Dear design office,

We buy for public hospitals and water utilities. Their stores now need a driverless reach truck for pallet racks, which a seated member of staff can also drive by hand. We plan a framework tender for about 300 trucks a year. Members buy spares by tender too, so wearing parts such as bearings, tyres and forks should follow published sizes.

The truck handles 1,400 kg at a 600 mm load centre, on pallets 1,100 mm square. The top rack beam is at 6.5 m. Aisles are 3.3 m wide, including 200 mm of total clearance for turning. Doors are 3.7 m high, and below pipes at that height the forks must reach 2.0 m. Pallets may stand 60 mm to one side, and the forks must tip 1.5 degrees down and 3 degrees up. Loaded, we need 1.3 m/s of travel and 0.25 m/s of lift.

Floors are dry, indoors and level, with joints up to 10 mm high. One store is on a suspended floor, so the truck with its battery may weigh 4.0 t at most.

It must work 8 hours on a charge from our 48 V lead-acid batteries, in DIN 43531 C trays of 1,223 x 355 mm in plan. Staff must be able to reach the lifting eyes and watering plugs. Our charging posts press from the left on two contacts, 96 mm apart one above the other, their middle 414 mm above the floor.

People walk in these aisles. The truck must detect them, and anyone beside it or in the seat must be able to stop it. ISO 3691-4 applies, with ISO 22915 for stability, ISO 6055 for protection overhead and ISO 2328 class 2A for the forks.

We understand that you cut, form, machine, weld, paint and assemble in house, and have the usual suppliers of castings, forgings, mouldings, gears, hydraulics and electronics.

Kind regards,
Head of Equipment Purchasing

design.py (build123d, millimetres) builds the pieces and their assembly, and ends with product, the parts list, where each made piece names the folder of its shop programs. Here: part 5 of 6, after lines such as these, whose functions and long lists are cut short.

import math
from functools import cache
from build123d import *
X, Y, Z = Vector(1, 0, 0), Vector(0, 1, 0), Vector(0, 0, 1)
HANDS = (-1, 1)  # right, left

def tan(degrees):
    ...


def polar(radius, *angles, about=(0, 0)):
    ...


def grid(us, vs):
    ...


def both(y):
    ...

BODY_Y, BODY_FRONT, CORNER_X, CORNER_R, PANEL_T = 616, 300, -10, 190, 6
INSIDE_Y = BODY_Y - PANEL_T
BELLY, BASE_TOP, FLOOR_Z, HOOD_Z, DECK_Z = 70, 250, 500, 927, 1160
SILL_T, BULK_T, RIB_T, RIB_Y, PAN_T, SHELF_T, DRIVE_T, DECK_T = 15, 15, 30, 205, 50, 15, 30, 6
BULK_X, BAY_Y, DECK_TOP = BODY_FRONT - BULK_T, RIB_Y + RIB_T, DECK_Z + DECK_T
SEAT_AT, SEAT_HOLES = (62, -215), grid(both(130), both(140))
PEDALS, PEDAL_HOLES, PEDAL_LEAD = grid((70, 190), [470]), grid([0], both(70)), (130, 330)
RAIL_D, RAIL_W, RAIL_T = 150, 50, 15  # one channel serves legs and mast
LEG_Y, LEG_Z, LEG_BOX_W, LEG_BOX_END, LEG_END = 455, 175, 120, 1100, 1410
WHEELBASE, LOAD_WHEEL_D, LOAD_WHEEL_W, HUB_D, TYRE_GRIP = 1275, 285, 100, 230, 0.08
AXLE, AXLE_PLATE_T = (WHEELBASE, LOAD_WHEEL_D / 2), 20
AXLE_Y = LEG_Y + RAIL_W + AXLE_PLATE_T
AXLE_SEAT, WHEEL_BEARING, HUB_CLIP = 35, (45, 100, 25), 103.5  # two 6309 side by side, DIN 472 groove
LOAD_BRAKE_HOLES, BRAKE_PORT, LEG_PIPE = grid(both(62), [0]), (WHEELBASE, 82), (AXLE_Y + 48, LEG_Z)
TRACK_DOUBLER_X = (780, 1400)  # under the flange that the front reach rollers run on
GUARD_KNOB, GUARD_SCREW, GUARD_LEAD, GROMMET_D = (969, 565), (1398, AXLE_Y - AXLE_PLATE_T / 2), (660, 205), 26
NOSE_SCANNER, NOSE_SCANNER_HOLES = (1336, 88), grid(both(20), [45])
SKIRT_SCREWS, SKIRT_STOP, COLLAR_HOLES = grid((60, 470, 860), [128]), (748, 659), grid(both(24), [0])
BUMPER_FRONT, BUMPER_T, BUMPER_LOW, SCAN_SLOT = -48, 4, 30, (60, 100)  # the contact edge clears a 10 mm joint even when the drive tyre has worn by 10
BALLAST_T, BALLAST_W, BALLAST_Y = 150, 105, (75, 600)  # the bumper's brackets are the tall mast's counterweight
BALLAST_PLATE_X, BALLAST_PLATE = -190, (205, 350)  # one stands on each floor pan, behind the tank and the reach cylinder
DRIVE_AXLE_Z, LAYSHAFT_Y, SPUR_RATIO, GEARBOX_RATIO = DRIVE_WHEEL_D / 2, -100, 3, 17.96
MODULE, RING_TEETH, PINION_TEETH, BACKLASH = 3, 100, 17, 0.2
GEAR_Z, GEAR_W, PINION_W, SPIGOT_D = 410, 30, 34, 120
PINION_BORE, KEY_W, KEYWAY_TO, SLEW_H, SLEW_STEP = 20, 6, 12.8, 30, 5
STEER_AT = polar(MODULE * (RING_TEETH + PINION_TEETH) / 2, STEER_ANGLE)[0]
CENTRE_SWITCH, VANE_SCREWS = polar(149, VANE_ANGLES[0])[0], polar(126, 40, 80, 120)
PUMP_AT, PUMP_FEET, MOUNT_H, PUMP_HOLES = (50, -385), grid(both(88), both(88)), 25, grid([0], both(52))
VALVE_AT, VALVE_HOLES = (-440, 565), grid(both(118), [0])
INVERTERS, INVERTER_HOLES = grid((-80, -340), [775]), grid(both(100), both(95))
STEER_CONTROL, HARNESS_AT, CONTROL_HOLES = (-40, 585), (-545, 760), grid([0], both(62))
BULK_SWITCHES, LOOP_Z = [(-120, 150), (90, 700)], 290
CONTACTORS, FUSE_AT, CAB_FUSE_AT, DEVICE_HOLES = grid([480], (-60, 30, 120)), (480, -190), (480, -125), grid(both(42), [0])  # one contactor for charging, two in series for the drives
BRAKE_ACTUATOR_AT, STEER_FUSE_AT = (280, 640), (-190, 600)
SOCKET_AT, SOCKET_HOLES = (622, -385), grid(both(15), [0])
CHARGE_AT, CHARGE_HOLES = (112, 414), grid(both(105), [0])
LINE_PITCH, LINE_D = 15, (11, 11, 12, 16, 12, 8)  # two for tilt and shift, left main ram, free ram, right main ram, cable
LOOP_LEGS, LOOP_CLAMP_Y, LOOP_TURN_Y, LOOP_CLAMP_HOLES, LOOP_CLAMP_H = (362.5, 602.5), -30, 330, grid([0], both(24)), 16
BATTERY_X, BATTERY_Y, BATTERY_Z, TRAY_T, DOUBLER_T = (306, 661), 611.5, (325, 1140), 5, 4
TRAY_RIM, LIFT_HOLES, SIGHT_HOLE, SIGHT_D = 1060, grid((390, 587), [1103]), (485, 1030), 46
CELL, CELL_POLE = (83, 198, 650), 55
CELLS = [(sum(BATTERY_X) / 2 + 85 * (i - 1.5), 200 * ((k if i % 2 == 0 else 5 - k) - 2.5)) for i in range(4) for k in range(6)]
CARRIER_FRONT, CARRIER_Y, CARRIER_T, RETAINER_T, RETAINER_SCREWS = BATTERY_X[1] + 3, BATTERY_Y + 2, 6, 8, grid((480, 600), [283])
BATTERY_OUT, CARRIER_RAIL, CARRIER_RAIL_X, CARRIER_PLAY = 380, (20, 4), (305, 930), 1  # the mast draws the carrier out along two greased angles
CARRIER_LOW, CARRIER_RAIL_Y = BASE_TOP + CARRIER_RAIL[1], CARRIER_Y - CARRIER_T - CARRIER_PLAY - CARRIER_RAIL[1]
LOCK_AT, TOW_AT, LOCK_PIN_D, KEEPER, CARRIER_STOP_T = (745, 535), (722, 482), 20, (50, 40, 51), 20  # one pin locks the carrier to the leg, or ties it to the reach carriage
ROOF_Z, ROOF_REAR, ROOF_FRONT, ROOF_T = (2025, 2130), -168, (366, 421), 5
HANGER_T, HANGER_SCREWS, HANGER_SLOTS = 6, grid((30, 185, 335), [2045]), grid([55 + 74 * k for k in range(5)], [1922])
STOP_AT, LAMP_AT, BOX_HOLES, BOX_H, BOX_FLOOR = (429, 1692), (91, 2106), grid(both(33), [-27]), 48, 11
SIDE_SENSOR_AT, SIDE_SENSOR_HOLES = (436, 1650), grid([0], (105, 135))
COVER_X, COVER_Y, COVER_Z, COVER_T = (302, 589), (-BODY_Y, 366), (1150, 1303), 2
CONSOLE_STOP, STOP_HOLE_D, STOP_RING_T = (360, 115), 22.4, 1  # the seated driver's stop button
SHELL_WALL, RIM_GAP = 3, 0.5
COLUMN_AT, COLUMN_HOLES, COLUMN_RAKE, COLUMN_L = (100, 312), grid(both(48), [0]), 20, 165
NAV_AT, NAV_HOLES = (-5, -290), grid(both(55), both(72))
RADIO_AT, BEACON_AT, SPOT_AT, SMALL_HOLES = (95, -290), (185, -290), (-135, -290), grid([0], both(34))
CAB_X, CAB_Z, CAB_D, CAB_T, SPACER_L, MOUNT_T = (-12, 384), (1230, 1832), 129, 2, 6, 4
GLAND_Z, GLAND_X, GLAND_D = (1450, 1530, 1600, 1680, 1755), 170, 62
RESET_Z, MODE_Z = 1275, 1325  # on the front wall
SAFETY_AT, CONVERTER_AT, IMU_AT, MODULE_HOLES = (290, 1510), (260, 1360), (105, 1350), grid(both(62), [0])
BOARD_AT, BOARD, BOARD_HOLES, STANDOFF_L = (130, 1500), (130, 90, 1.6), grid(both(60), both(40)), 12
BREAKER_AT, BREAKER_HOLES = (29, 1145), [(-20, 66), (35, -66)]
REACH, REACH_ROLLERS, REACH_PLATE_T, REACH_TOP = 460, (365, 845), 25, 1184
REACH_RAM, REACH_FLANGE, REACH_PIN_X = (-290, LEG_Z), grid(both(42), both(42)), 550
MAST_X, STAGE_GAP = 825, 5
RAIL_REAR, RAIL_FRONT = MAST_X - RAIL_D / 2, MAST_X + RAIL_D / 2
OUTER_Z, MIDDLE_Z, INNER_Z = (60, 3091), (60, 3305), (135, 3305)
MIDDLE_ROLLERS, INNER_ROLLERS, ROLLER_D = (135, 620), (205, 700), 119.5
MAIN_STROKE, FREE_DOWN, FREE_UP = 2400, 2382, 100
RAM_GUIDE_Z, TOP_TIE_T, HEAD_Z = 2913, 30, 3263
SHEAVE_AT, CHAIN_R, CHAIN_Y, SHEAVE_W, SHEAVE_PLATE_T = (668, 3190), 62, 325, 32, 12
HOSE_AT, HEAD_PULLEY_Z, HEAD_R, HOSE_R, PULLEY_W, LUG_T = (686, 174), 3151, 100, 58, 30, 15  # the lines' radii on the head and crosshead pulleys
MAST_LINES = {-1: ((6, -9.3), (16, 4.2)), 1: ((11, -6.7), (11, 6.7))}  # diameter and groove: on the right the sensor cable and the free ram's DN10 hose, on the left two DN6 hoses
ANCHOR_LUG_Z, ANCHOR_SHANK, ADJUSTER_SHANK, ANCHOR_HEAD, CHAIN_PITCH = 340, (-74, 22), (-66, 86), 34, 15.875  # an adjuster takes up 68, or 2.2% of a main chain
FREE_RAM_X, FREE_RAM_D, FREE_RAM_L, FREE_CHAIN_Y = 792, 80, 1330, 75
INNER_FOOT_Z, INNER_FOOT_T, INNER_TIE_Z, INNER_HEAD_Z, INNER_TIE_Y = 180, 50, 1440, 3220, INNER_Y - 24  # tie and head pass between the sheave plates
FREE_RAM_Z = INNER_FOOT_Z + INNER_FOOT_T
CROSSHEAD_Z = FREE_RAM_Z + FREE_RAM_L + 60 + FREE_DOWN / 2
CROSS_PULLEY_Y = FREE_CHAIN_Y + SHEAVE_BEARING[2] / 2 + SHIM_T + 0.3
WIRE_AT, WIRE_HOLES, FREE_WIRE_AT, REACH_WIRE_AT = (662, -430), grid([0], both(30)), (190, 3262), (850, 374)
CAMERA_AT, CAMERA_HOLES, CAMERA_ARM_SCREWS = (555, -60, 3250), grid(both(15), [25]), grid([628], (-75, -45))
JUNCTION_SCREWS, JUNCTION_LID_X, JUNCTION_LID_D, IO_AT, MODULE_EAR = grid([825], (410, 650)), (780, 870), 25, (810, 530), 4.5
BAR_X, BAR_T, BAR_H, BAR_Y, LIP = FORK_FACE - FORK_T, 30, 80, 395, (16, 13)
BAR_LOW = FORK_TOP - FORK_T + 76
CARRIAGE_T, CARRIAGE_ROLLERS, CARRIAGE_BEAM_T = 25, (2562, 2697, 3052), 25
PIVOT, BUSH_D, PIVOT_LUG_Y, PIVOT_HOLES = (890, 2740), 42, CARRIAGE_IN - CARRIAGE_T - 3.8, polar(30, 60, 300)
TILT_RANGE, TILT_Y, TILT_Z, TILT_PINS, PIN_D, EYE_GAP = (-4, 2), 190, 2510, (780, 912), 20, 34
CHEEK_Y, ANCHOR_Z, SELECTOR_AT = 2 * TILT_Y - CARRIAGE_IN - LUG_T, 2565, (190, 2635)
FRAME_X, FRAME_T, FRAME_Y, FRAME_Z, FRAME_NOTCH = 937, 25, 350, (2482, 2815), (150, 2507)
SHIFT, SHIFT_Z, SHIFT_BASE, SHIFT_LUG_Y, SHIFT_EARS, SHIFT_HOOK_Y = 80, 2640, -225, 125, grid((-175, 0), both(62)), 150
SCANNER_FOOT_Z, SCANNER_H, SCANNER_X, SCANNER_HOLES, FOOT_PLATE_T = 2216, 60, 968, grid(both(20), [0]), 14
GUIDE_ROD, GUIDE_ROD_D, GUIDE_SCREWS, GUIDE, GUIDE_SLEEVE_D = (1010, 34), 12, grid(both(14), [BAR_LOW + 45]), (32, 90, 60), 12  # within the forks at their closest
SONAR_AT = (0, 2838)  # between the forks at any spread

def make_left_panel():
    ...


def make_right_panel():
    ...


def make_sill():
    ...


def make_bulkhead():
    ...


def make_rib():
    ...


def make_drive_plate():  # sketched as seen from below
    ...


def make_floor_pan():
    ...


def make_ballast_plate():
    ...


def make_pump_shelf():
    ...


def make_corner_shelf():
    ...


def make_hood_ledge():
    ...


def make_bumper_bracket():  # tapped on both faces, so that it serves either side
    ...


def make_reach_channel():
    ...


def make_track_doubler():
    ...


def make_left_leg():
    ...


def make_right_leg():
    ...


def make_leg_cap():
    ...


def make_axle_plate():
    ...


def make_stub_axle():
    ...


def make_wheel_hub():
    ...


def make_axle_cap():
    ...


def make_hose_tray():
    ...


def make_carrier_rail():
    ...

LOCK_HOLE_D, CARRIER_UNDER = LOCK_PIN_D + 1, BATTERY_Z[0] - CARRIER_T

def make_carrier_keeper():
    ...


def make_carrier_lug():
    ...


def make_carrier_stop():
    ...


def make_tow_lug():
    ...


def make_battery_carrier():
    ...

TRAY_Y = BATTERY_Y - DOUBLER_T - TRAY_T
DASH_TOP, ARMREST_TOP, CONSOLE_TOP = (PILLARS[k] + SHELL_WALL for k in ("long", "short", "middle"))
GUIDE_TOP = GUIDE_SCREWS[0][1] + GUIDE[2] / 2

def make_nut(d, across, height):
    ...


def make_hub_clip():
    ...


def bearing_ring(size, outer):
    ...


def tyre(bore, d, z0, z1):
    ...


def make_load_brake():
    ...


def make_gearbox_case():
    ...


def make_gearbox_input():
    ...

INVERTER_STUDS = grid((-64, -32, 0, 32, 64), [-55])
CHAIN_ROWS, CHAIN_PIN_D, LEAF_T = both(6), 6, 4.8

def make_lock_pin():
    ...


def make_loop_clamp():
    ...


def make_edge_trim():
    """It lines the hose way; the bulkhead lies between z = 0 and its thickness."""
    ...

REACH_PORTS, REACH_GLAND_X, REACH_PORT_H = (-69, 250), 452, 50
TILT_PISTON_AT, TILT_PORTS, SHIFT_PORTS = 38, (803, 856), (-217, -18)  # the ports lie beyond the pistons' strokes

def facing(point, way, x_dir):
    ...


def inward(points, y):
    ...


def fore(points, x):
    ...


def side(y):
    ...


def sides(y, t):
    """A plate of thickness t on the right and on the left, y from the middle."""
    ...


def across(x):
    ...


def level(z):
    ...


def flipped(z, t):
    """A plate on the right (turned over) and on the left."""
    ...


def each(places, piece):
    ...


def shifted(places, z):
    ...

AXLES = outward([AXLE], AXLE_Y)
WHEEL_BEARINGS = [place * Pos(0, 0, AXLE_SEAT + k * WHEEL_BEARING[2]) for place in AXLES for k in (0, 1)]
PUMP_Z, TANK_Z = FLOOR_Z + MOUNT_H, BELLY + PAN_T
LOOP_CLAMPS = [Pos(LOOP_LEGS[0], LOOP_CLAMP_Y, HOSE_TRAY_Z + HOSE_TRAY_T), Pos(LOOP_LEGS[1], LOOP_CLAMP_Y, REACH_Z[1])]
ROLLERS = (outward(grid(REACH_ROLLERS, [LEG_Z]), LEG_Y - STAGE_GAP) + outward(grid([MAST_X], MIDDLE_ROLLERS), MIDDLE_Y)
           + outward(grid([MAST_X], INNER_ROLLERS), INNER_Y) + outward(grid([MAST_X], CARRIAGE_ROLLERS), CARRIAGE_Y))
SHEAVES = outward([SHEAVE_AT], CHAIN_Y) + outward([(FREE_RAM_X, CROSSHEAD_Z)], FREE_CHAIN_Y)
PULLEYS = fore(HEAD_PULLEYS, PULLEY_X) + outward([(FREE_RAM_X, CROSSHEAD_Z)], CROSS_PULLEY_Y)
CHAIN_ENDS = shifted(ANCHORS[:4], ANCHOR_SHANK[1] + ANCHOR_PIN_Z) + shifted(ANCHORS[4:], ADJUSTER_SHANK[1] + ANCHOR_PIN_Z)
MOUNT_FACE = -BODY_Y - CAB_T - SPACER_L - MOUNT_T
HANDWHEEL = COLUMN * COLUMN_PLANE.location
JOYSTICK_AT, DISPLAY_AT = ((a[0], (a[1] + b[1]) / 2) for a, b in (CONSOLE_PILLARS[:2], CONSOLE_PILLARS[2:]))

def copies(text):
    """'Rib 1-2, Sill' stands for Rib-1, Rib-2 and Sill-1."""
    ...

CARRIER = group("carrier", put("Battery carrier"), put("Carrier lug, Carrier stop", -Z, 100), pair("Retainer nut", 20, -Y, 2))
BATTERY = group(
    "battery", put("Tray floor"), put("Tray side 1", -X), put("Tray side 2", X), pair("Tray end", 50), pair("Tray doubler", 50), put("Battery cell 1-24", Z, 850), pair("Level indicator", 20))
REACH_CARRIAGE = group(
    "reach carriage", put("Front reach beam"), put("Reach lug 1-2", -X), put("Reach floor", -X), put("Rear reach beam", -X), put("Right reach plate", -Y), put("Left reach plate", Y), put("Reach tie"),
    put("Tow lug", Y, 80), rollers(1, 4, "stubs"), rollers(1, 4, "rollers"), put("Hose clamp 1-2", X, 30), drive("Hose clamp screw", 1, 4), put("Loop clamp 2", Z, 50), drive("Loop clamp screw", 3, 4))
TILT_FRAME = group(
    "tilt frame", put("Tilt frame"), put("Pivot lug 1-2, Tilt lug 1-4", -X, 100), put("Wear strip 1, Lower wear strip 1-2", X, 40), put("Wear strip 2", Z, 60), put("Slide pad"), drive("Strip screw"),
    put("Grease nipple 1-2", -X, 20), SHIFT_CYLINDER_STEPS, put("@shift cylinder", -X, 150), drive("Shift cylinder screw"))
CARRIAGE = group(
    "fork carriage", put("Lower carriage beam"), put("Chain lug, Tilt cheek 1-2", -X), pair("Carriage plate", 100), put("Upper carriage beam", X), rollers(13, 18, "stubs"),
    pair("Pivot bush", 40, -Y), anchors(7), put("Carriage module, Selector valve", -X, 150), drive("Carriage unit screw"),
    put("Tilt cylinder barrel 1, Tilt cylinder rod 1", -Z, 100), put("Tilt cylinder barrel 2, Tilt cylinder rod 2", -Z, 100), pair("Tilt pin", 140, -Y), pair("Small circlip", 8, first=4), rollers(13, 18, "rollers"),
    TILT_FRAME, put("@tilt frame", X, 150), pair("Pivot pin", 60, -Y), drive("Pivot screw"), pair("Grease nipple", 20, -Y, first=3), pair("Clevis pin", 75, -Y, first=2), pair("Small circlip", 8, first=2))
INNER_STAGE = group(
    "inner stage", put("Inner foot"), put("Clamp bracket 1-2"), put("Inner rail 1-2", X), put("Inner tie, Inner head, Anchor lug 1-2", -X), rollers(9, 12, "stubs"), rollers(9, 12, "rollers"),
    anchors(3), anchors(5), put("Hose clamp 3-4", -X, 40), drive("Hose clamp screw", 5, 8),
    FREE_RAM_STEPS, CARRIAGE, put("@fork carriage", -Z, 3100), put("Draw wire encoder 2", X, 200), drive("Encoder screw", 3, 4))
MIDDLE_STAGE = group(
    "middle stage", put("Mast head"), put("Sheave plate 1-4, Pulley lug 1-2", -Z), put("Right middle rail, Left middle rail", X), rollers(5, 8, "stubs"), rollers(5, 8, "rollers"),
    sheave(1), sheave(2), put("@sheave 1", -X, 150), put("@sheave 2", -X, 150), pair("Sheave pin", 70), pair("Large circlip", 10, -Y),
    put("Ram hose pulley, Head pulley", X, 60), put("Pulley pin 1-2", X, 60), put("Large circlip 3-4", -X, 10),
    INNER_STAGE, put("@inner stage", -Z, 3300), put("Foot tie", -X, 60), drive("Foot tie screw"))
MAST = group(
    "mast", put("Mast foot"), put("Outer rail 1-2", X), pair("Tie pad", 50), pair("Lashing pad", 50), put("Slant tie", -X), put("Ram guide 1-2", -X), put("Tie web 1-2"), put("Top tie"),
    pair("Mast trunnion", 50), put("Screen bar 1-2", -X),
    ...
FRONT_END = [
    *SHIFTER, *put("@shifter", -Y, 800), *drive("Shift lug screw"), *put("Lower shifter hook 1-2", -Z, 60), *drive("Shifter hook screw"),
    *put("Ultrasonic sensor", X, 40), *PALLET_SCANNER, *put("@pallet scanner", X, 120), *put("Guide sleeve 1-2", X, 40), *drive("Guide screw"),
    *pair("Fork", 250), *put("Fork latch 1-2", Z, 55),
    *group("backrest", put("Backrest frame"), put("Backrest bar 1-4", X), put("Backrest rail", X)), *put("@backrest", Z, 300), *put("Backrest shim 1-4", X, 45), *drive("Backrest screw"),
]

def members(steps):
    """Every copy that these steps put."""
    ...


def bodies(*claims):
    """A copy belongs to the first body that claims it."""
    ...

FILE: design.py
BODIES = {"frame": ["Bulkhead-1"], **bodies(
    *((f"{hand} load wheel", copies(f"Wheel hub {k}, Load tyre {k}, Hub circlip {k}, Wheel bearing outer ring {2 * k - 1}-{2 * k}")) for k, hand in ((1, "right"), (2, "left"))),
    ("drive wheel", copies("Gearbox output, Drive wheel rim, Drive tyre, Wheel screw 1-5")),
    ("layshaft", copies("Gearbox layshaft")),
    ("rotor", copies("Traction motor rotor, Gearbox input, Brake disc")),
    ("drive unit", copies("Gearbox case, Ring gear, Steering vane, Vane screw 1-3, Slewing bearing inner ring, Inner ring screw 1-8")),
    ("pinion", copies("Steering motor shaft, Pinion key, Steering pinion, Pinion washer, Pinion screw")),
    ("handwheel", copies("Handwheel")),
    ("battery", members(CARRIER + BATTERY) + copies("Battery retainer 1-2, Retainer screw 1-4")),
    ("lock pin", copies("Lock pin")),
    *((f"roller {k}", copies(f"Roller ring {k}")) for k in range(1, len(ROLLERS) + 1)),
    *((f"sheave {k}", copies(f"Chain sheave {k}, Sheave bearing outer ring {k}")) for k in range(1, 5)),
    *((f"pulley {k}", [copy]) for k, copy in enumerate(copies("Ram hose pulley, Head pulley, Hose pulley 1-2"), 1)),
    *((f"tilt {part} {k}", copies(f"Tilt cylinder {part} {k}")) for k in (1, 2) for part in ("barrel", "rod")),
    ("scanner", copies("Scanner rod 1-2, Rod washer 1-2, Rod stop screw 1-2, Scanner foot, Pallet scanner, Pallet scanner screw 1-2, Scanner rod screw 1-2")),
    ("shifter", members(FRONT_END) + copies("Shift cylinder rod, Shift lug, Shift washer, Shift nut, Pallet, Carton row 1-5, Carton 1-2")),
    ("tilt frame", members(TILT_FRAME) + copies("Pivot pin 1-2, Pivot screw 1-4, Grease nipple 3-4, Clevis pin 2-3, Small circlip 2-3")),
    ("fork carriage", members(CARRIAGE) + copies("Free chain end 3-4")),
    ("crosshead", copies("Free ram plunger, Crosshead pin, Large circlip 5-6, Sheave bearing inner ring 3-4, Sheave shim 3-4, Sheave shim 7-8")),
    ("inner stage", members(INNER_STAGE) + copies("Main chain end 3-4, Free chain end 1-2")),
    ("middle stage", members(MIDDLE_STAGE) + copies("Main ram plunger 1-2, Ram head screw 1-2, Camera arm, Mast camera, Camera screw 1-2, Camera arm screw 1-2")),
    ("reach carriage", members(REACH_CARRIAGE + MAST) + copies("""Reach cylinder rod, Clevis pin 1, Small circlip 1, Mast shim 1-4, Mast screw 1-8, Junction base, Junction screw 1-2, Mast module,
        Mast module screw 1-2, Junction cover, Junction cover screw 1-4, Draw wire encoder 3, Encoder screw 5-6""")),
)}


def joint(name, kind, on, moves, at, axis, **more):
    return {"name": name, "type": kind, "on": on, "moves": moves, "at": list(at), "axis": list(axis), **more}


def spinning(name, on, place, depth=0):
    plane = Plane(place)
    return joint(name, "hinge", on, name, plane.origin + plane.z_dir * depth, plane.z_dir)


ROLLER_BODIES = 4 * ["reach carriage"] + 4 * ["middle stage"] + 4 * ["inner stage"] + 6 * ["fork carriage"]
SHEAVE_BODIES = ("middle stage", "middle stage", "crosshead", "crosshead")
SCANNER_RISE = BAR_LOW - SCANNER_FOOT_Z - FOOT_PLATE_T - SCANNER_H
JOINTS = [
    joint("steering", "hinge", "frame", "drive unit", (0, 0, GEAR_Z + GEAR_W + SLEW_H / 2), Z, range=[-90, 90]),
    joint("traction", "hinge", "drive unit", "drive wheel", (0, 0, DRIVE_AXLE_Z), Y),
    joint("layshaft", "hinge", "drive unit", "layshaft", (0, LAYSHAFT_Y, 320), Z),
    joint("rotor", "hinge", "drive unit", "rotor", (0, 0, GEAR_Z), Z),  # its bearings are in the fixed stator, on the steering axis
    joint("pinion", "hinge", "frame", "pinion", (*STEER_AT, FLOOR_Z - 30), Z),
    *(joint(f"{hand} load wheel", "hinge", "frame", f"{hand} load wheel", (WHEELBASE, h * (AXLE_Y + 55), AXLE[1]), Y) for h, hand in zip(HANDS, ("right", "left"))),
    spinning("handwheel", "frame", HANDWHEEL, -10),
    joint("reach", "slide", "frame", "reach carriage", (MAST_X, 0, LEG_Z), X, range=[0, REACH]),
    joint("battery", "slide", "frame", "battery", (sum(BATTERY_X) / 2, 0, CARRIER_LOW), X, range=[0, BATTERY_OUT], after={"reach": REACH}, lifts_off=True),  # it rests on its rails; with the pin in the tow lug, the reach draws it out
    joint("lock pin", "slide", "battery", "lock pin", (*LOCK_AT, CARRIER_UNDER), Z, range=[0, 60], loose=True),
    joint("main lift", "slide", "reach carriage", "middle stage", (MAST_X, 0, MIDDLE_ROLLERS[1]), Z, range=[0, MAIN_STROKE]),
    joint("inner lift", "slide", "middle stage", "inner stage", (MAST_X, 0, INNER_ROLLERS[1]), Z),
    joint("free lift", "slide", "inner stage", "fork carriage", (MAST_X, 0, CARRIAGE_ROLLERS[1]), Z, range=[-FREE_DOWN, FREE_UP], after={"reach": REACH}),  # the pallet is wider than the room between the legs
    joint("free ram", "slide", "inner stage", "crosshead", (FREE_RAM_X, 0, INNER_TIE_Z), Z),
    joint("tilt", "hinge", "fork carriage", "tilt frame", (PIVOT[0], 0, PIVOT[1]), Y, range=list(TILT_RANGE)),
    joint("side shift", "slide", "tilt frame", "shifter", (FRAME_X, 0, FRAME_Z[1]), Y, range=[-SHIFT, SHIFT]),
    joint("scanner slide", "slide", "shifter", "scanner", (GUIDE_ROD[0], 0, GUIDE_TOP), Z, range=[0, SCANNER_RISE], holds_by="load"),  # hangs on its rods; the floor lifts it
    *(joint(f"tilt barrel {k}", "hinge", "fork carriage", f"tilt barrel {k}", (TILT_PINS[0], y, TILT_Z), Y) for k, y in enumerate(both(TILT_Y), 1)),
    *(joint(f"tilt rod {k}", "slide", f"tilt barrel {k}", f"tilt rod {k}", (TILT_PINS[1], y, TILT_Z), X) for k, y in enumerate(both(TILT_Y), 1)),
    *(spinning(f"roller {k}", body, place, 22) for k, (body, place) in enumerate(zip(ROLLER_BODIES, ROLLERS), 1)),
    *(spinning(f"sheave {k}", body, place) for k, (body, place) in enumerate(zip(SHEAVE_BODIES, SHEAVES), 1)),
    *(spinning(f"pulley {k}", body, place, PULLEY_W / 2) for k, (body, place) in enumerate(zip(SHEAVE_BODIES, PULLEYS), 1)),
]
STOPS = [
    *({"joint": "reach", "at": at, "between": ["Reach cylinder rod-1", "Reach cylinder barrel-1"]} for at in (0, REACH)),
    {"joint": "battery", "at": 0, "between": ["Battery carrier-1", "Bulkhead-1"]},
    {"joint": "battery", "at": BATTERY_OUT, "between": ["Carrier stop-1", "Carrier keeper-1"]},
    *({"joint": "main lift", "at": at, "between": ["Main ram plunger-1", "Main ram barrel-1"]} for at in (0, MAIN_STROKE)),
    *({"joint": "free lift", "at": at, "between": ["Free ram plunger-1", "Free ram barrel-1"]} for at in (-FREE_DOWN, FREE_UP)),
    *({"joint": "side shift", "at": at, "between": ["Shift cylinder rod-1", "Shift cylinder barrel-1"]} for at in both(SHIFT)),
    {"joint": "scanner slide", "at": 0, "between": ["Rod washer-1", "Scanner guide-1"]},
    {"joint": "scanner slide", "at": SCANNER_RISE, "between": ["Pallet scanner-1", "Lower fork bar-1"]},
]
COUPLES = [
    {"follows": "pinion", "drive": "steering", "ratio": -RING_TEETH / PINION_TEETH, "between": ["Steering pinion-1", "Ring gear-1"]},
    {"follows": "layshaft", "drive": "traction", "ratio": GEARBOX_RATIO / SPUR_RATIO, "between": ["Gearbox layshaft-1", "Gearbox output-1"], "unit": True},
    {"follows": "rotor", "drive": "layshaft", "ratio": -SPUR_RATIO, "between": ["Gearbox input-1", "Gearbox layshaft-1"], "unit": True},
    {"follows": "inner lift", "drive": "main lift", "ratio": 1, "cable": True},
    {"follows": "free ram", "drive": "free lift", "ratio": 0.5, "cable": True},
]
# The rated load takes 100 bar in the free ram and 115 in the main rams, so the free lift goes first; either lift takes 32 to 35 l/min at full speed.
DRIVES = [
    {"joint": "traction", "by": ["Traction motor stator-1", "Traction motor rotor-1"], "rated": 500, "peak": 1250, "speed": 670, "brake": True, "with": "steering"},
    {"joint": "steering", "by": ["Steering motor-1", "Steering motor shaft-1"], "rated": 380, "peak": 760, "speed": 90},
    {"joint": "reach", "by": ["Reach cylinder barrel-1", "Reach cylinder rod-1"], "rated": 18000, "peak": 18000, "speed": 200, "brake": True},
    {"joint": "main lift", "by": ["Main ram barrel-1", "Main ram plunger-1"], "rated": 52000, "peak": 52000, "speed": 160, "brake": True},
    {"joint": "free lift", "by": ["Free ram barrel-1", "Free ram plunger-1"], "rated": 24000, "peak": 24000, "speed": 320, "brake": True},
    {"joint": "tilt", "by": ["Tilt cylinder barrel-1", "Tilt cylinder rod-1"], "rated": 13000, "peak": 13000, "speed": 3, "brake": True},
    {"joint": "side shift", "by": ["Shift cylinder barrel-1", "Shift cylinder rod-1"], "rated": 21000, "peak": 21000, "speed": 80, "brake": True},
]


# ---------------------------------------------------------------- chains, hoses and cables


def lead(d, finish, *run):
    """A cable along straight runs, with its corners rounded; a body's name holds for the points after it."""
    body, marks = "frame", []
    for item in run:
        if isinstance(item, str):
            body = item
        else:
            marks.append((body, Vector(item)))
    ways = [(b[1] - a[1]).normalized() for a, b in zip(marks, marks[1:])]
    through = [[marks[0][0], list(marks[0][1]), list(ways[0])]]
    for (body, corner), before, after in zip(marks[1:], ways, ways[1:]):
        reach = 3.3 * d * tan(before.get_angle(after) / 2)
        ends = [(corner, before)] if reach < 1 else [(corner - before * reach, before), (corner + after * reach, after)]
        through += [[body, list(at), list(way)] for at, way in ends]
    return {"d": d, "finish": finish, "through": through + [[marks[-1][0], list(marks[-1][1]), list(ways[-1])]]}


def bow(d, finish, *points):
    """A cable that hangs freely through these points."""
    points = [Vector(p) for p in points]
    ways = [(b - a).normalized() for a, b in zip(points[:1] + points, points[1:] + points[-1:])]
    return {"d": d, "finish": finish, "through": [["frame", list(at), list(way)] for at, way in zip(points, ways)]}


def camera_loop(h):
    """Round the front of the stop button and up into the side camera."""
    x, y = SIDE_SENSOR_AT[0], h * (INSIDE_Y - HANGER_T - 30)
    return [(x + 76, h * 625, 1640), (x + 68, h * 595, 1535), (x + 34, y, 1478), (x + 2, y, 1502), (x, y, 1526)]


def over_wheel(body, centre, radial):
    """Up one side of a sheave, over it and down the other; radial points to the first side."""
    centre, radial = Vector(centre), Vector(radial)
    marks = [(radial * math.cos(a) + Z * (radial.length * math.sin(a)), Z * math.cos(a) - radial.normalized() * math.sin(a)) for a in (k * math.pi / 4 for k in range(5))]
    return [[body, list(centre + at), list(way)] for at, way in marks]


def reeved(*parts):
    """One cable from leads and wheels."""
    return {**parts[0], "through": [mark for part in parts for mark in (part["through"] if isinstance(part, dict) else part)]}


def chain(start, wheel, end, row):
    """One row of a leaf chain's plates, from end link to end link; each is (body, place)."""
    ends = [[body, list((place * Pos(0, row, CHAIN_PITCH + 7)).position), [0, 0, way]] for (body, place), way in ((start, 1), (end, -1))]
    return {"d": 12, "finish": "blackened steel", "through": [ends[0], *over_wheel(wheel[0], wheel[1].position + Y * row, X * -CHAIN_R), ends[1]]}


HOSE, POWER, PLUS, SIGNAL, WIRE = "black rubber", "black rubber", "red rubber", "black plastic", "steel"
POLE_Z, STUD_X, STUD_Z, HARNESS_X = BATTERY_Z[0] + TRAY_T + CELL[2] + 20, BULK_X - 80, INVERTERS[0][1] - 55, BULK_X - 55


def to_mast(n, finish, start, *end):
    """Line n from the motor bay through the bulkhead, and round the loop on the tray to the reach carriage. In the end, None stands for its x and z at the front clamp."""
    d, step = LINE_D[n], (n - 2.5) * LINE_PITCH
    bay_x, y, rear, front = 202.5 + step, -144.5 - step, LOOP_LEGS[0] + step, LOOP_LEGS[1] - step
    z0, z1 = (place.position.Z + LOOP_CLAMP_H for place in LOOP_CLAMPS)
    start = start or [(bay_x + 40, -430, VALVE_AT[1] - 45), (bay_x + 40, -430, LOOP_Z)]
    fixed = lead(d, finish, *start, (bay_x, -290, LOOP_Z), (bay_x, y, z0), (rear, y, z0), (rear, LOOP_CLAMP_Y, z0))
    turn = [[body, [*polar((front - rear) / 2, a, about=((rear + front) / 2, LOOP_TURN_Y))[0], z], [*polar(1, a - 90)[0], 0]]
            for body, a, z in (("frame", 180, z0), ("frame", 135, z0), ("frame", 100, z0), ("reach carriage", 45, z1), ("reach carriage", 0, z1))]
    return reeved(fixed, turn, lead(d, finish, "reach carriage", (front, LOOP_CLAMP_Y, z1), *((front if x is None else x, y, z1 if z is None else z) for x, y, z in end)))


def riser(h, k):
    """Where line k on side h runs up the outer mast: x, y."""
    return HOSE_AT[0] + MAST_LINES[h][k][1], h * (HOSE_AT[1] + HEAD_R)


def mast_hose(h, k, rising, *end):
    """On over the head pulley and down to the inner stage's foot."""
    (d, _), (x, y), z = MAST_LINES[h][k], riser(h, k), FREE_RAM_Z + 25 + 13 * k
    falling = lead(d, HOSE, "inner stage", (x, h * 45, 420), (x, h * 45, z), *((u, v, z if w is None else w) for u, v, w in end))
    return reeved(rising, over_wheel("middle stage", (x, h * HOSE_AT[1], HEAD_PULLEY_Z), Y * (h * HEAD_R)), falling)


def carriage_hose(h, k, rising):
    """The same, and on over the crosshead to the selector valve or the sensor module."""
    (d, _), (groove, aside) = MAST_LINES[h][k], MAST_LINES[1][k]
    y, r, z = h * (CROSS_PULLEY_Y + PULLEY_W / 2 + aside), HOSE_R - (groove - d) / 2, SELECTOR_AT[1] + aside
    climbing = mast_hose(h, k, rising, (FREE_RAM_X - r, y, None), (FREE_RAM_X - r, y, INNER_TIE_Z + 60))
    falling = lead(d, HOSE, "fork carriage", (FREE_RAM_X + r, y, 2700), (FREE_RAM_X + r, y, z), (FREE_RAM_X + r, h * (SELECTOR_AT[0] - 32), z))
    return reeved(climbing, over_wheel("crosshead", (FREE_RAM_X, y, CROSSHEAD_Z), X * -r), falling)


def brake_pipe(h, *start):
    """Down the motor bay, through the leg, and under its channel to the brake's back."""
    y, (x, z) = h * LEG_PIPE[0], BRAKE_PORT
    return lead(5, WIRE, BRAKE_TEE, *start, (BRAKE_TEE[0], y, LEG_Z), (LEG_BOX_END + 26, y, LEG_Z), (LEG_BOX_END + 26, y, z), (LEG_BOX_END + 26, h * 485, z), (x, h * 485, z), (x, h * AXLE_Y, z))


def from_cabinet(k, start, *run, d=10, rise=0):
    """Out of a gland in the cabinet's rear wall, and in through the slot in the post."""
    y, z, slot = -BODY_Y - GLAND_D, GLAND_Z[k] + rise, 1665 + 22 * k + 60 * (k >= 3) + 2 * rise
    return lead(d, SIGNAL, *start, (40, y, z), (-105, y, z), (-142, -659, slot), (-72, -536, slot), *run)


def to_skirt(h, k):
    """From the harness junction out through the sill into the skirt on side h."""
    z = 197 + 8 * k
    start = [(HARNESS_X + 12 + 12 * k, -575, HARNESS_AT[1] - 50), (HARNESS_X + 12 + 12 * k, -575, 420 if h > 0 else z)]
    crossing = [(232 - 9 * k, -280, 395), (232 - 9 * k, 245, 395), (262 - 9 * k, 290, 450), (262 - 9 * k, 540, 450), (200, 560, z)] if h > 0 else []
    return [*start, *crossing, (126 + 4 * k, h * 560, z), (126 + 4 * k, h * 660, z)]


def pole(k, sign):
    x, y = CELLS[k]
    return Vector(x, y + sign * CELL_POLE * (1 if k // 6 % 2 == 0 else -1), POLE_Z)


def stud(inverter, k):
    return (STUD_X, INVERTERS[inverter][0] + INVERTER_STUDS[k][0], STUD_Z)


def from_deck(y, z):
    """Out of the electrics cover and down through the side shelf."""
    return [(420, y, z), (STUD_X - 10, y, z), (STUD_X - 10, y, 860)]


RISER_TOP, BEHIND_RAMS, JUNCTION_PLUG_X = OUTER_Z[1] - 100, 668, IO_AT[0] - 52
INSIDE_CABINET, BRAKE_TEE = -BODY_Y - GLAND_D, (266, 300, 472)
BOARD_FACE = MOUNT_FACE + MOUNT_T - STANDOFF_L - BOARD[2] - 12
CABLES = [
    *(chain(("reach carriage", CHAIN_ENDS[k]), ("middle stage", SHEAVES[k]), ("inner stage", CHAIN_ENDS[k + 4]), row) for k in (0, 1) for row in CHAIN_ROWS),
    *(chain(("inner stage", CHAIN_ENDS[k]), ("crosshead", SHEAVES[k]), ("fork carriage", CHAIN_ENDS[k + 4]), row) for k in (2, 3) for row in CHAIN_ROWS),
    # Hoses: suction, pressure, return, two for the reach, two for the main rams
    lead(26, HOSE, (195, 310, 432), (220, 235, 420), (220, PUMP_AT[1], 425), (PUMP_AT[0] + 66, PUMP_AT[1], PUMP_Z - 85)),
    lead(16, HOSE, (PUMP_AT[0] - 66, PUMP_AT[1], PUMP_Z - 85), (-90, PUMP_AT[1], PUMP_Z - 85), (-90, -520, 400), (220, -520, 400), (220, -520, VALVE_AT[1] - 45)),
    lead(16, HOSE, (255, -355, VALVE_AT[1] - 45), (255, -355, 365), (190, -240, 365), (200, 60, 365), (185, 200, 424), (185, 262, 424), (110, 340, 438), (-32, 340, 438)),
    *(lead(12, HOSE, (250, y, VALVE_AT[1] - 45), (250, y, z), *via, (x, REACH_RAM[0], z), (x, REACH_RAM[0], LEG_Z + REACH_PORT_H))
      for x, y, z, via in ((REACH_PORTS[0], -480, 270, [(REACH_PORTS[0], -400, 270)]), (REACH_PORTS[1], -455, 266, []))),
    to_mast(2, HOSE, [], (None, -100, None), (640, -170, None), (640, -170, 150), (640, 296, 150), (690, 365, 150)),
    to_mast(4, HOSE, [], (None, -200, None), (640, -296, None), (640, -296, 150), (690, -365, 150)),
    # Over the mast's pulleys, in thermoplastic hose SAE 100R18 (least bend radius 32 for DN6, 51 for DN10): the free ram's, and two to the selector valve for tilt and side shift
    mast_hose(-1, 1, to_mast(3, HOSE, [], (None, -170, None), (*riser(-1, 1), None), (*riser(-1, 1), RISER_TOP)), (FREE_RAM_X - 35, -20, None)),
    *(carriage_hose(1, k, to_mast(1 - k, HOSE, [], (None, -110, None), (None, -110, 195), (riser(1, k)[0], 150, 195), (*riser(1, k), 195), (*riser(1, k), RISER_TOP))) for k in (0, 1)),
    # Both ends of the left tilt cylinder from the selector valve, and across to the right one; both ends of the shift cylinder
    *(lead(8, HOSE, "fork carriage", (port, 205, 2615), "tilt barrel 2", (x, TILT_Y, TILT_Z + 31)) for port, x in zip((822, 850), TILT_PORTS)),
    *(lead(8, HOSE, "tilt barrel 2", (x, TILT_Y, TILT_Z - 31), (x, TILT_Y, 2449), (ahead, 100, 2449), "tilt barrel 1", (ahead, -100, 2449), (x, -TILT_Y, 2449), (x, -TILT_Y, TILT_Z - 31)) for x, ahead in zip(TILT_PORTS, (860, 880))),
    *(lead(8, HOSE, "fork carriage", (x, 175, 2655), (x, 175, 2700 + rise), (895, 110, 2700 + rise), "tilt frame", (908, port + 45, 2700 + rise), (922, port, SHIFT_Z + 27)) for x, port, rise in zip((845, 830), SHIFT_PORTS, (12, 0))),
    # Brake pipes from the pedal's master cylinder through the actuator to both load wheels
    lead(5, WIRE, (20, 424, 528), (20, 360, 528), (245, 360, 528), (245, 305, 528), (245, 305, BRAKE_ACTUATOR_AT[1] - 50)),
    lead(5, WIRE, (225, 260, BRAKE_ACTUATOR_AT[1] - 50), (225, 260, 535), (PEDAL_LEAD[0], PEDAL_LEAD[1] - 6, 535), (PEDAL_LEAD[0], PEDAL_LEAD[1] - 6, 482), (225, 300, 482), BRAKE_TEE),
    brake_pipe(-1, (242, 255, 466), (242, 255, 350), (242, -265, 350), (BRAKE_TEE[0], -330, 310), (BRAKE_TEE[0], -LEG_PIPE[0], 310)),
    brake_pipe(1, (BRAKE_TEE[0], LEG_PIPE[0], BRAKE_TEE[2])),
    # Draw wires of the three encoders
    lead(1.5, WIRE, "reach carriage", (*WIRE_AT, 2249), (*WIRE_AT, OUTER_Z[1]), "middle stage", (*WIRE_AT, HEAD_Z)),
    lead(1.5, WIRE, "inner stage", (RAIL_REAR + 34, FREE_WIRE_AT[0], FREE_WIRE_AT[1] - 28), "fork carriage", (822, SELECTOR_AT[0], SELECTOR_AT[1] + 20)),
    lead(1.5, WIRE, "reach carriage", (REACH_WIRE_AT[0] - 28, LEG_Y + 20, 362), "battery", (CARRIER_FRONT + CARRIER_T, LEG_Y + 20, 362)),
    *(lead(12, POWER, "battery", pole(k, 1) + Z * 5.5, pole(k + 1, -1) + Z * 5.5) for k in range(len(CELLS) - 1)),
    *(lead(4, SIGNAL, "battery", (SIGHT_HOLE[0], h * (TRAY_Y - 2), SIGHT_HOLE[1]), (SIGHT_HOLE[0], h * 500, SIGHT_HOLE[1]), (CELLS[12][0], h * 500, SIGHT_HOLE[1]), (CELLS[12][0], h * 500, POLE_Z - 6)) for h in HANDS),
    lead(13, PLUS, "battery", pole(23, 1), "frame", (611, -555, 1184), (611, SOCKET_AT[1] - 99, 1184)),
    lead(13, POWER, "battery", pole(0, -1), (356, -555, 1085), (636, -582, 1085), "frame", (636, -582, 1184), (636, SOCKET_AT[1] - 99, 1184)),
    lead(13, PLUS, (608, SOCKET_AT[1] + 35, 1186), (608, -295, 1186), (FUSE_AT[0], -295, 1186), (FUSE_AT[0], FUSE_AT[1] - 20, 1186)),
    lead(13, PLUS, (FUSE_AT[0] + 17, FUSE_AT[1], 1206), (FUSE_AT[0] + 17, FUSE_AT[1], 1253), (CONTACTORS[0][0] + 17, CONTACTORS[0][1] - 8, 1253)),
    *(lead(13, PLUS, (a[0] + u, a[1] + 8, 1253), (b[0] + 17, b[1] - 8, 1253)) for a, b, u in zip(CONTACTORS, CONTACTORS[1:], (17, -17))),
    lead(13, PLUS, (CONTACTORS[2][0] - 25, CONTACTORS[2][1], 1253), (410, CONTACTORS[2][1], 1270), (410, -120, 1270), (410, -380, 1204), *from_deck(-490, 1204), (STUD_X - 10, stud(1, 4)[1], 860), stud(1, 4)),
    lead(13, POWER, (636, SOCKET_AT[1] + 35, 1186), (636, -262, 1186), (420, -262, 1186), *from_deck(-472, 1186), (STUD_X - 10, stud(1, 3)[1], 845), stud(1, 3)),
    *(lead(13, colour, stud(1, a), (STUD_X, stud(1, a)[1], z), (STUD_X, stud(0, b)[1], z), stud(0, b)) for colour, a, b, z in ((PLUS, 4, 0, 675), (POWER, 3, 1, 660))),
    *(lead(13, POWER, stud(0, k), (STUD_X, stud(0, k)[1], 650), (math.sqrt(102 ** 2 - stud(0, k)[1] ** 2), stud(0, k)[1], 650)) for k in (2, 3, 4)),
    *(lead(13, POWER, stud(1, k), (STUD_X, stud(1, k)[1], 775), (PUMP_AT[0] + math.sqrt(103 ** 2 - (stud(1, k)[1] - PUMP_AT[1]) ** 2), stud(1, k)[1], 775)) for k in (0, 1, 2)),
    lead(8, PLUS, stud(0, 0), (STUD_X, stud(0, 0)[1], 660), (258, STEER_FUSE_AT[0] + 15, 660), (258, STEER_FUSE_AT[0] + 15, STEER_FUSE_AT[1] + 20)),
    lead(8, PLUS, (258, STEER_FUSE_AT[0] + 30, STEER_FUSE_AT[1]), (258, STEER_CONTROL[0] - 65, STEER_FUSE_AT[1])),
    lead(8, POWER, stud(0, 1), (STUD_X, stud(0, 1)[1], 668), (255, -85, 668), (255, -85, STEER_CONTROL[1] + 50)),

    lead(9, POWER, (BULK_X - 50, -60, 570), (180, -60, 570), (180, -200, 570), (0, -200, 570), (STEER_AT[0] + 39, STEER_AT[1] - 22, 570)),
    lead(6, SIGNAL, (*STEER_AT, FLOOR_Z + 322), (*STEER_AT, 860), (170, -190, 860), (170, -30, 610), (BULK_X - 50, -30, 610)),
    lead(6, SIGNAL, (84, 0, 862), (160, -70, 830), (BULK_X - 74, -70, 830)),
    lead(6, SIGNAL, (88, -60, 800), (160, -90, 830), (BULK_X - 74, -90, 830)),
    lead(6, SIGNAL, (PUMP_AT[0] + 100, -345, 882), (180, -330, 830), (BULK_X - 74, -330, 830)),
    # Charging bars through the charging contactor; the cabinet's feed through its fuse and the breaker
    *(lead(13, colour, (x, BODY_Y, CHARGE_AT[1]), (x, 545, CHARGE_AT[1]), (x + 150, 545, z), (x + 150, 280, z), (x + 105, 235, z - 125), (x + 105, -275, z - 125), (184, y, z - 125), (184, y, 860),
           (184, y, 1186 + rise), (380, y, 1186 + rise), *end)
      for colour, x, y, z, rise, end in ((PLUS, 104, -510, 455, 18, [(380, CONTACTORS[0][1], 1253), (CONTACTORS[0][0] - 25, CONTACTORS[0][1], 1253)]),
                                         (POWER, 120, -528, 438, 0, [(540, -385, 1186), (594, -385, 1186)]))),
    lead(8, PLUS, (FUSE_AT[0] - 17, FUSE_AT[1] + 20, 1190), (FUSE_AT[0] - 17, CAB_FUSE_AT[1] - 20, 1190)),
    *(lead(6, colour, *start, (240, -580, z), (BREAKER_AT[0], -560, BREAKER_AT[1] + rise), (BREAKER_AT[0], -BODY_Y, BREAKER_AT[1] + rise))
      for colour, z, rise, start in ((PLUS, 1196, 3.2, [(CAB_FUSE_AT[0] - 30, CAB_FUSE_AT[1], 1196), (395, CAB_FUSE_AT[1], 1196), (395, -580, 1196)]),
                                     (POWER, 1180, -3.2, [(594, -405, 1176), (480, -405, 1176), (480, -580, 1180)]))),
    lead(8, POWER, (BREAKER_AT[0] + 24, -656, 1046), (BREAKER_AT[0] + 24, -656, 1015), (112, -656, 1015), (112, -660, 1120), (GLAND_X, INSIDE_CABINET, 1180), (GLAND_X, INSIDE_CABINET, 1285), (225, -655, 1311)),
    # 24 V inside the cabinet
    lead(6, PLUS, (225, -655, 1409), (150, BOARD_FACE, 1430), (150, BOARD_FACE, 1460)),
    lead(6, SIGNAL, (150, BOARD_FACE, 1540), (150, BOARD_FACE, 1605)),
    lead(6, SIGNAL, (190, BOARD_FACE, 1505), (238, BOARD_FACE, 1505)),
    lead(6, SIGNAL, (238, -690, 1495), (72, -690, 1495), (72, BOARD_FACE, 1495)),  # the two safe outputs to the relays
    *(lead(5, SIGNAL, (338, INSIDE_CABINET - 8, z), (x, INSIDE_CABINET - 8, z), (x, INSIDE_CABINET - 8, SAFETY_AT[1] - 45)) for x, z in ((305, RESET_Z), (318, MODE_Z))),
    lead(5, SIGNAL, (IMU_AT[0] - 22, -645, IMU_AT[1]), (45, -645, IMU_AT[1]), (45, -645, 1650), (103, -645, 1650)),
    # Harnesses from the cabinet: the relays' outputs, the safety controller's inputs and CAN to the motor bay; cameras and lamps to the roof; the cab's stop buttons to the safety controller
    *(from_cabinet(k, [start], (-72 - 14 * k, -522, 1100), (-72 - 14 * k, -522, 800 - 22 * k), (120, -560, 800 - 22 * k), (HARNESS_X, -560, 800 - 22 * k))
      for k, start in enumerate([(186, BOARD_FACE - 8, 1470), (238, -700, 1530), (110, -680, 1605)])),
    from_cabinet(3, [(103, INSIDE_CABINET, GLAND_Z[3])], (-72, -536, 2050), (NAV_AT[0] - 8, NAV_AT[1] - 8, 2050), (NAV_AT[0] - 8, NAV_AT[1] - 8, ROOF_Z[1])),
    bow(10, SIGNAL, *((GLAND_X, INSIDE_CABINET, z) for z in (1755, 1825, 1862)), (200, -676, 1902), (275, -672, 1912), (385, -668, 1862), (475, -655, 1755), *camera_loop(-1)),
    reeved(lead(10, SIGNAL, (NAV_AT[0] - 8, NAV_AT[1] + 8, ROOF_Z[1]), (NAV_AT[0] - 8, NAV_AT[1] + 8, 2040), (300, 500, 2040)), bow(10, SIGNAL, (345, 530, 2000), (430, 525, 1900), (495, 560, 1770), *camera_loop(1))),
    *(reeved(from_cabinet(4, [(260 + 4 * h, -710, SAFETY_AT[1] + 45), (260 + 4 * h, -710, GLAND_Z[4] + 2.8 * h), (80, -710, GLAND_Z[4] + 2.8 * h)], (-86, -518 + 4 * h, 1900), (-86, -518 + 4 * h, 2055),
                          (300, h * 500, 2055), (372, h * 560, 2012), (372, h * 632, 2012), (400, h * 632, 1965), d=5.5, rise=2.8 * h),
             bow(5.5, SIGNAL, (440, h * 632, 1890), (485, h * 634, 1780), (496, h * 636, 1720), (STOP_AT[0] + 42, h * 636, STOP_AT[1]))) for h in HANDS),
    lead(5, SIGNAL, (NAV_AT[0] + 13, NAV_AT[1], ROOF_Z[1]), (NAV_AT[0] + 13, NAV_AT[1], 2062), (LAMP_AT[0], -400, 2062), (LAMP_AT[0], -540, LAMP_AT[1]), (LAMP_AT[0], -BODY_Y, LAMP_AT[1])),
    *(lead(5, SIGNAL, (a, NAV_AT[1], 2155), (b, NAV_AT[1], 2155)) for a, b in ((NAV_AT[0] + 70, RADIO_AT[0] - 24), (RADIO_AT[0] + 24, BEACON_AT[0] - 24))),
    lead(5, SIGNAL, (NAV_AT[0] - 70, NAV_AT[1], 2150), (-135, NAV_AT[1], 2165), (-165, NAV_AT[1], 2200), (-195, NAV_AT[1], 2178)),
    # From the harness junction: controllers, valves, contactor coils, switches, cab controls, low scanners, stop buttons and the mast
    lead(7, SIGNAL, (HARNESS_X, -520, 790), (185, -520, 810), (185, -350, 830), (BULK_X - 74, -350, 830)),
    lead(7, SIGNAL, (BULK_X - 68, -310, 830), (BULK_X - 68, -110, 830)),
    lead(7, SIGNAL, (HARNESS_X + 5, -515, HARNESS_AT[1] - 50), (HARNESS_X + 5, -515, VALVE_AT[1] + 92)),
    *(lead(6, SIGNAL, (250, -548 + 8 * k, HARNESS_AT[1] + 50), (250, -548 + 8 * k, 1178), (357 + 8 * k, -530, 1178), *end) for k, end in enumerate([
        *([(357 + 8 * k, y + 15, 1178), (x - 30, y + 15, 1200)] for k, (x, y) in enumerate(CONTACTORS)),
        *([(x, y, 1178), (x, y, 1335), (440, y, 1335), (440, at[1], 1335), (*at, 1335), (*at, COVER_Z[1] + CONSOLE_TOP)] for x, y, at in ((381, 110, JOYSTICK_AT), (389, 120, DISPLAY_AT)))])),
    *(lead(5, SIGNAL, (HARNESS_X + 20 + 8 * k, -588, HARNESS_AT[1] - 50), (HARNESS_X + 20 + 8 * k, -588, 430), (205 - 8 * k, -280, 390), (205 - 8 * k, 248, 390), (190 - 8 * k, 272, 472),
           (PEDAL_LEAD[0] + 4 * h, PEDAL_LEAD[1], 472), (PEDAL_LEAD[0] + 4 * h, PEDAL_LEAD[1], 535), (x + 40, y - 90, 535), (x + 36, y - 50, 515)) for k, (h, (x, y)) in enumerate(zip(HANDS, PEDALS))),
    lead(5, SIGNAL, (HARNESS_X + 36, -588, HARNESS_AT[1] - 50), (HARNESS_X + 36, -588, 430), (189, -280, 390), (189, 248, 390), (174, 272, 472), (PEDAL_LEAD[0], PEDAL_LEAD[1] + 6, 472),
         (PEDAL_LEAD[0], PEDAL_LEAD[1] + 6, 550), (215, 315, 550), (215, 315, BRAKE_ACTUATOR_AT[1] - 50)),
    lead(5, SIGNAL, (HARNESS_X, -505, 770), (200, -505, 770), (200, -505, 965), (185, SEAT_AT[1] - 162, 965)),
    lead(6, SIGNAL, (266, -520, HARNESS_AT[1] + 50), (266, -520, 1040), (278, -520, 1080), (278, -520, 1120), (278, 312, 1120), (*COLUMN_AT, 1120), (*COLUMN_AT, DECK_TOP)),
    lead(5, SIGNAL, (*CENTRE_SWITCH, FLOOR_Z + 14), (*CENTRE_SWITCH, 550), (200, 0, 550), (BULK_X - 50, 0, 550)),
    lead(5, SIGNAL, (BULK_X - 26, *BULK_SWITCHES[1]), (190, *BULK_SWITCHES[1]), (190, -60, 830), (BULK_X - 74, -60, 830)),
    lead(5, SIGNAL, (BULK_X - 14, *BULK_SWITCHES[0]), (235, *BULK_SWITCHES[0]), (235, -120, 330), (235, -300, 330), (265, -585, 330), (265, -585, HARNESS_AT[1] - 50)),
    lead(5, SIGNAL, (250, -508, HARNESS_AT[1] + 50), (250, -508, 1174), (349, -500, 1174), (349, 40, 1174), (*CONSOLE_STOP, 1174), (*CONSOLE_STOP, COVER_Z[1] + CONSOLE_TOP - SHELL_WALL - 42)),  # console's stop button
    *(lead(6, SIGNAL, *to_skirt(h, 0), (690, h * 660, 197), (SKIRT_STOP[0], h * SKIRT_STOP[1], 185), (SKIRT_STOP[0], h * SKIRT_STOP[1], BASE_TOP - 38)) for h in HANDS),
    *(lead(7, SIGNAL, *to_skirt(h, 1), (700, h * 682, 200), (850, h * 682, 200), (900, h * GUARD_LEAD[0], GUARD_LEAD[1]), (1150, h * GUARD_LEAD[0], GUARD_LEAD[1]), (NOSE_SCANNER[0], h * 677, 205), (NOSE_SCANNER[0], h * 677, NOSE_SCANNER[1] + 62)) for h in HANDS),
    lead(7, SIGNAL, *to_skirt(-1, 2), (-60, -670, 213), (-170, -661, 213), (-250, -606, 213), (-305, -525, 213), (-326, -430, 213), (-355, -70, 213), (-330, -51, 170)),
    lead(4, SIGNAL, (-275, -51, 150), (-275, -66, 150), (-275, -66, BUMPER_LOW - 2.5), (-386, -66, BUMPER_LOW - 2.5)),  # contact edge
    to_mast(5, SIGNAL, [(HARNESS_X + 30, -530, HARNESS_AT[1] - 50), (HARNESS_X + 30, -560, 640), (HARNESS_X + 30, -580, LOOP_Z + 16)],
            (None, -235, None), (680, -325, None), (680, -325, 460), (BEHIND_RAMS, -370, 460), (BEHIND_RAMS, -480, 460), (JUNCTION_PLUG_X, -480, 495)),
    # From the mast module: the carriage module, the three encoders and the mast camera
    carriage_hose(-1, 0, lead(6, SIGNAL, "reach carriage", (JUNCTION_PLUG_X, -480, 515), (BEHIND_RAMS, -480, 490), (BEHIND_RAMS, -360, 490), (*riser(-1, 0), 490), (*riser(-1, 0), RISER_TOP))),
    lead(5, SIGNAL, "reach carriage", (JUNCTION_PLUG_X, -464, 500), (BEHIND_RAMS, -464, 500), (BEHIND_RAMS, -410, 400), (BEHIND_RAMS, 410, 400), (BEHIND_RAMS, 470, 420), (REACH_WIRE_AT[0] - 28, 470, 385)),
    lead(5, SIGNAL, "inner stage", (FREE_RAM_X - HOSE_R, -97, 360), (720, -60, 380), (720, FREE_WIRE_AT[0], 380), (735, FREE_WIRE_AT[0], 450), (735, FREE_WIRE_AT[0], 3150), (765, FREE_WIRE_AT[0], 3200), (765, FREE_WIRE_AT[0], FREE_WIRE_AT[1] - 28)),
    lead(5, SIGNAL, "reach carriage", (JUNCTION_PLUG_X, -470, 505), (676, -470, 505), (676, -470, 1240), (650, -465, 1320), (650, -440, 2120), (650, -425, 2200)),
    lead(6, SIGNAL, "reach carriage", (JUNCTION_PLUG_X, -490, 510), (BEHIND_RAMS, -490, 510), (BEHIND_RAMS, -360, 510), (684, -320, 510), (684, -320, 2880), (655, -270, 2880), (655, -80, 2880), (684, -22, 2880), (684, -22, 1640),
         "middle stage", (684, 22, 1640), (684, 22, 3150), (590, -60, 3150), (590, -60, 3230), (CAMERA_AT[0], -60, 3230)),
    # From the carriage module: pallet scanner, the three cylinders' position sensors, selector coil and ultrasonic sensor
    lead(5, SIGNAL, "fork carriage", (852, -212, 2615), (852, -228, 2570), (852, -228, 2430), "scanner", (900, -80, 2330), (SCANNER_X, -80, 2250), (SCANNER_X, -30, 2250)),
    lead(5, SIGNAL, "fork carriage", (842, -175, 2615), "tilt barrel 1", (830, -TILT_Y, TILT_Z + 31)),
    lead(5, SIGNAL, "fork carriage", (862, -168, 2655), (862, -168, 2690), (882, -110, 2690), (882, 110, 2690), (862, 152, 2690), (862, 152, 2590), "tilt barrel 2", (830, TILT_Y - 22, TILT_Z + 22)),
    lead(5, SIGNAL, "fork carriage", (850, -180, 2655), (850, -180, 2730), "tilt frame", (915, -120, 2730), (925, -120, SHIFT_Z + 28)),
    lead(5, SIGNAL, "fork carriage", (854, -162, 2655), (854, -162, 2698), (876, -110, 2698), (876, 110, 2698), (860, 166, 2698), (860, 166, 2655)),
    lead(5, SIGNAL, "fork carriage", (842, -200, 2655), (842, -200, 2780), (885, -130, 2900), "shifter", (900, SONAR_AT[0], 2880), (925, *SONAR_AT), (BAR_X - BAR_T + 1, *SONAR_AT)),
]


if __name__ == "__main__":
    assembly = Compound(children=[
        across(BULK_X) * make_bulkhead(),  # Bulkhead-1
        across(BULK_X) * make_edge_trim(),  # Edge trim-1
        Location() * make_sill(),  # Sill-1
        *each(sides(RIB_Y, RIB_T), make_rib()),  # Rib
        facing((0, 0, FLOOR_Z), -Z, X) * make_drive_plate(),  # Drive plate-1
        *each(flipped(BELLY, PAN_T), make_floor_pan()),  # Floor pan
        *each(fore(grid(both(BAY_Y + BALLAST_PLATE[0] / 2), [BELLY + PAN_T]), BALLAST_PLATE_X), make_ballast_plate()),  # Ballast plate
        Location() * make_right_panel(),  # Right panel-1
        Location() * make_left_panel(),  # Left panel-1
        level(FLOOR_Z - SHELF_T) * make_pump_shelf(),  # Pump shelf-1
        level(FLOOR_Z - SHELF_T) * make_corner_shelf(),  # Corner shelf-1
        level(HOOD_Z - 10) * make_hood_ledge(),  # Hood ledge-1
        *each(flipped(BASE_TOP - BALLAST_T, BALLAST_T), make_bumper_bracket()),  # Bumper bracket
        *each([facing((0, h * (LEG_Y + RAIL_W), LEG_Z), X, h * Z) for h in HANDS], make_reach_channel()),  # Reach channel
        *each(fore(grid(both(LEG_Y + RAIL_W / 2), [LEG_Z - (RAIL_D + RAIL_T) / 2]), TRACK_DOUBLER_X[0]), make_track_doubler()),  # Track doubler
        Location() * make_right_leg(),  # Right leg-1
        Location() * make_left_leg(),  # Left leg-1
        *each(fore(grid(both(LEG_PIPE[0]), [LEG_Z]), LEG_BOX_END), make_leg_cap()),  # Leg cap
        *each(sides(AXLE_Y - AXLE_PLATE_T, AXLE_PLATE_T), make_axle_plate()),  # Axle plate
        *each(AXLES, make_stub_axle()),  # Stub axle
        Location() * make_battery_carrier(),  # Battery carrier-1
        *each([Pos(sum(CARRIER_RAIL_X) / 2, h * CARRIER_RAIL_Y, BASE_TOP) * Rot(0, 0, 90 - 90 * h) for h in HANDS], make_carrier_rail()),  # Carrier rail
        Pos(*LOCK_AT, BASE_TOP) * make_carrier_keeper(),  # Carrier keeper-1
        level(CARRIER_UNDER - LUG_T) * make_carrier_lug(),  # Carrier lug-1
        side(LOCK_AT[1] + CARRIER_STOP_T / 2) * make_carrier_stop(),  # Carrier stop-1
        level(BASE_TOP + KEEPER[2] - LUG_T) * make_tow_lug(),  # Tow lug-1
        Pos(*LOCK_AT, CARRIER_UNDER) * make_lock_pin(),  # Lock pin-1
        Location() * make_hose_tray(),  # Hose tray-1
        *each([LOOP_CLAMPS[0] * Rot(0, 0, 180), LOOP_CLAMPS[1]], make_loop_clamp()),  # Loop clamp
        *each(inward(RETAINER_SCREWS, CARRIER_Y - CARRIER_T), make_nut(10, 17, 8)),  # Retainer nut
        *each(AXLES, make_load_brake()),  # Load wheel brake
        *each(AXLES, make_wheel_hub()),  # Wheel hub
        *each(AXLES, tyre(HUB_D - TYRE_GRIP, LOAD_WHEEL_D, 5, 5 + LOAD_WHEEL_W)),  # Load tyre
        *each(WHEEL_BEARINGS, bearing_ring(WHEEL_BEARING, False)),  # Wheel bearing inner ring
        *each(WHEEL_BEARINGS, bearing_ring(WHEEL_BEARING, True)),  # Wheel bearing outer ring
        *each(shifted(AXLES, AXLE_SEAT + 2 * WHEEL_BEARING[2]), make_hub_clip()),  # Hub circlip
        *each(shifted(AXLES, AXLE_SEAT + 2 * WHEEL_BEARING[2]), make_axle_cap()),  # Axle cap
        Location() * make_gearbox_case(),  # Gearbox case-1
        Location() * make_gearbox_input(),  # Gearbox input-1
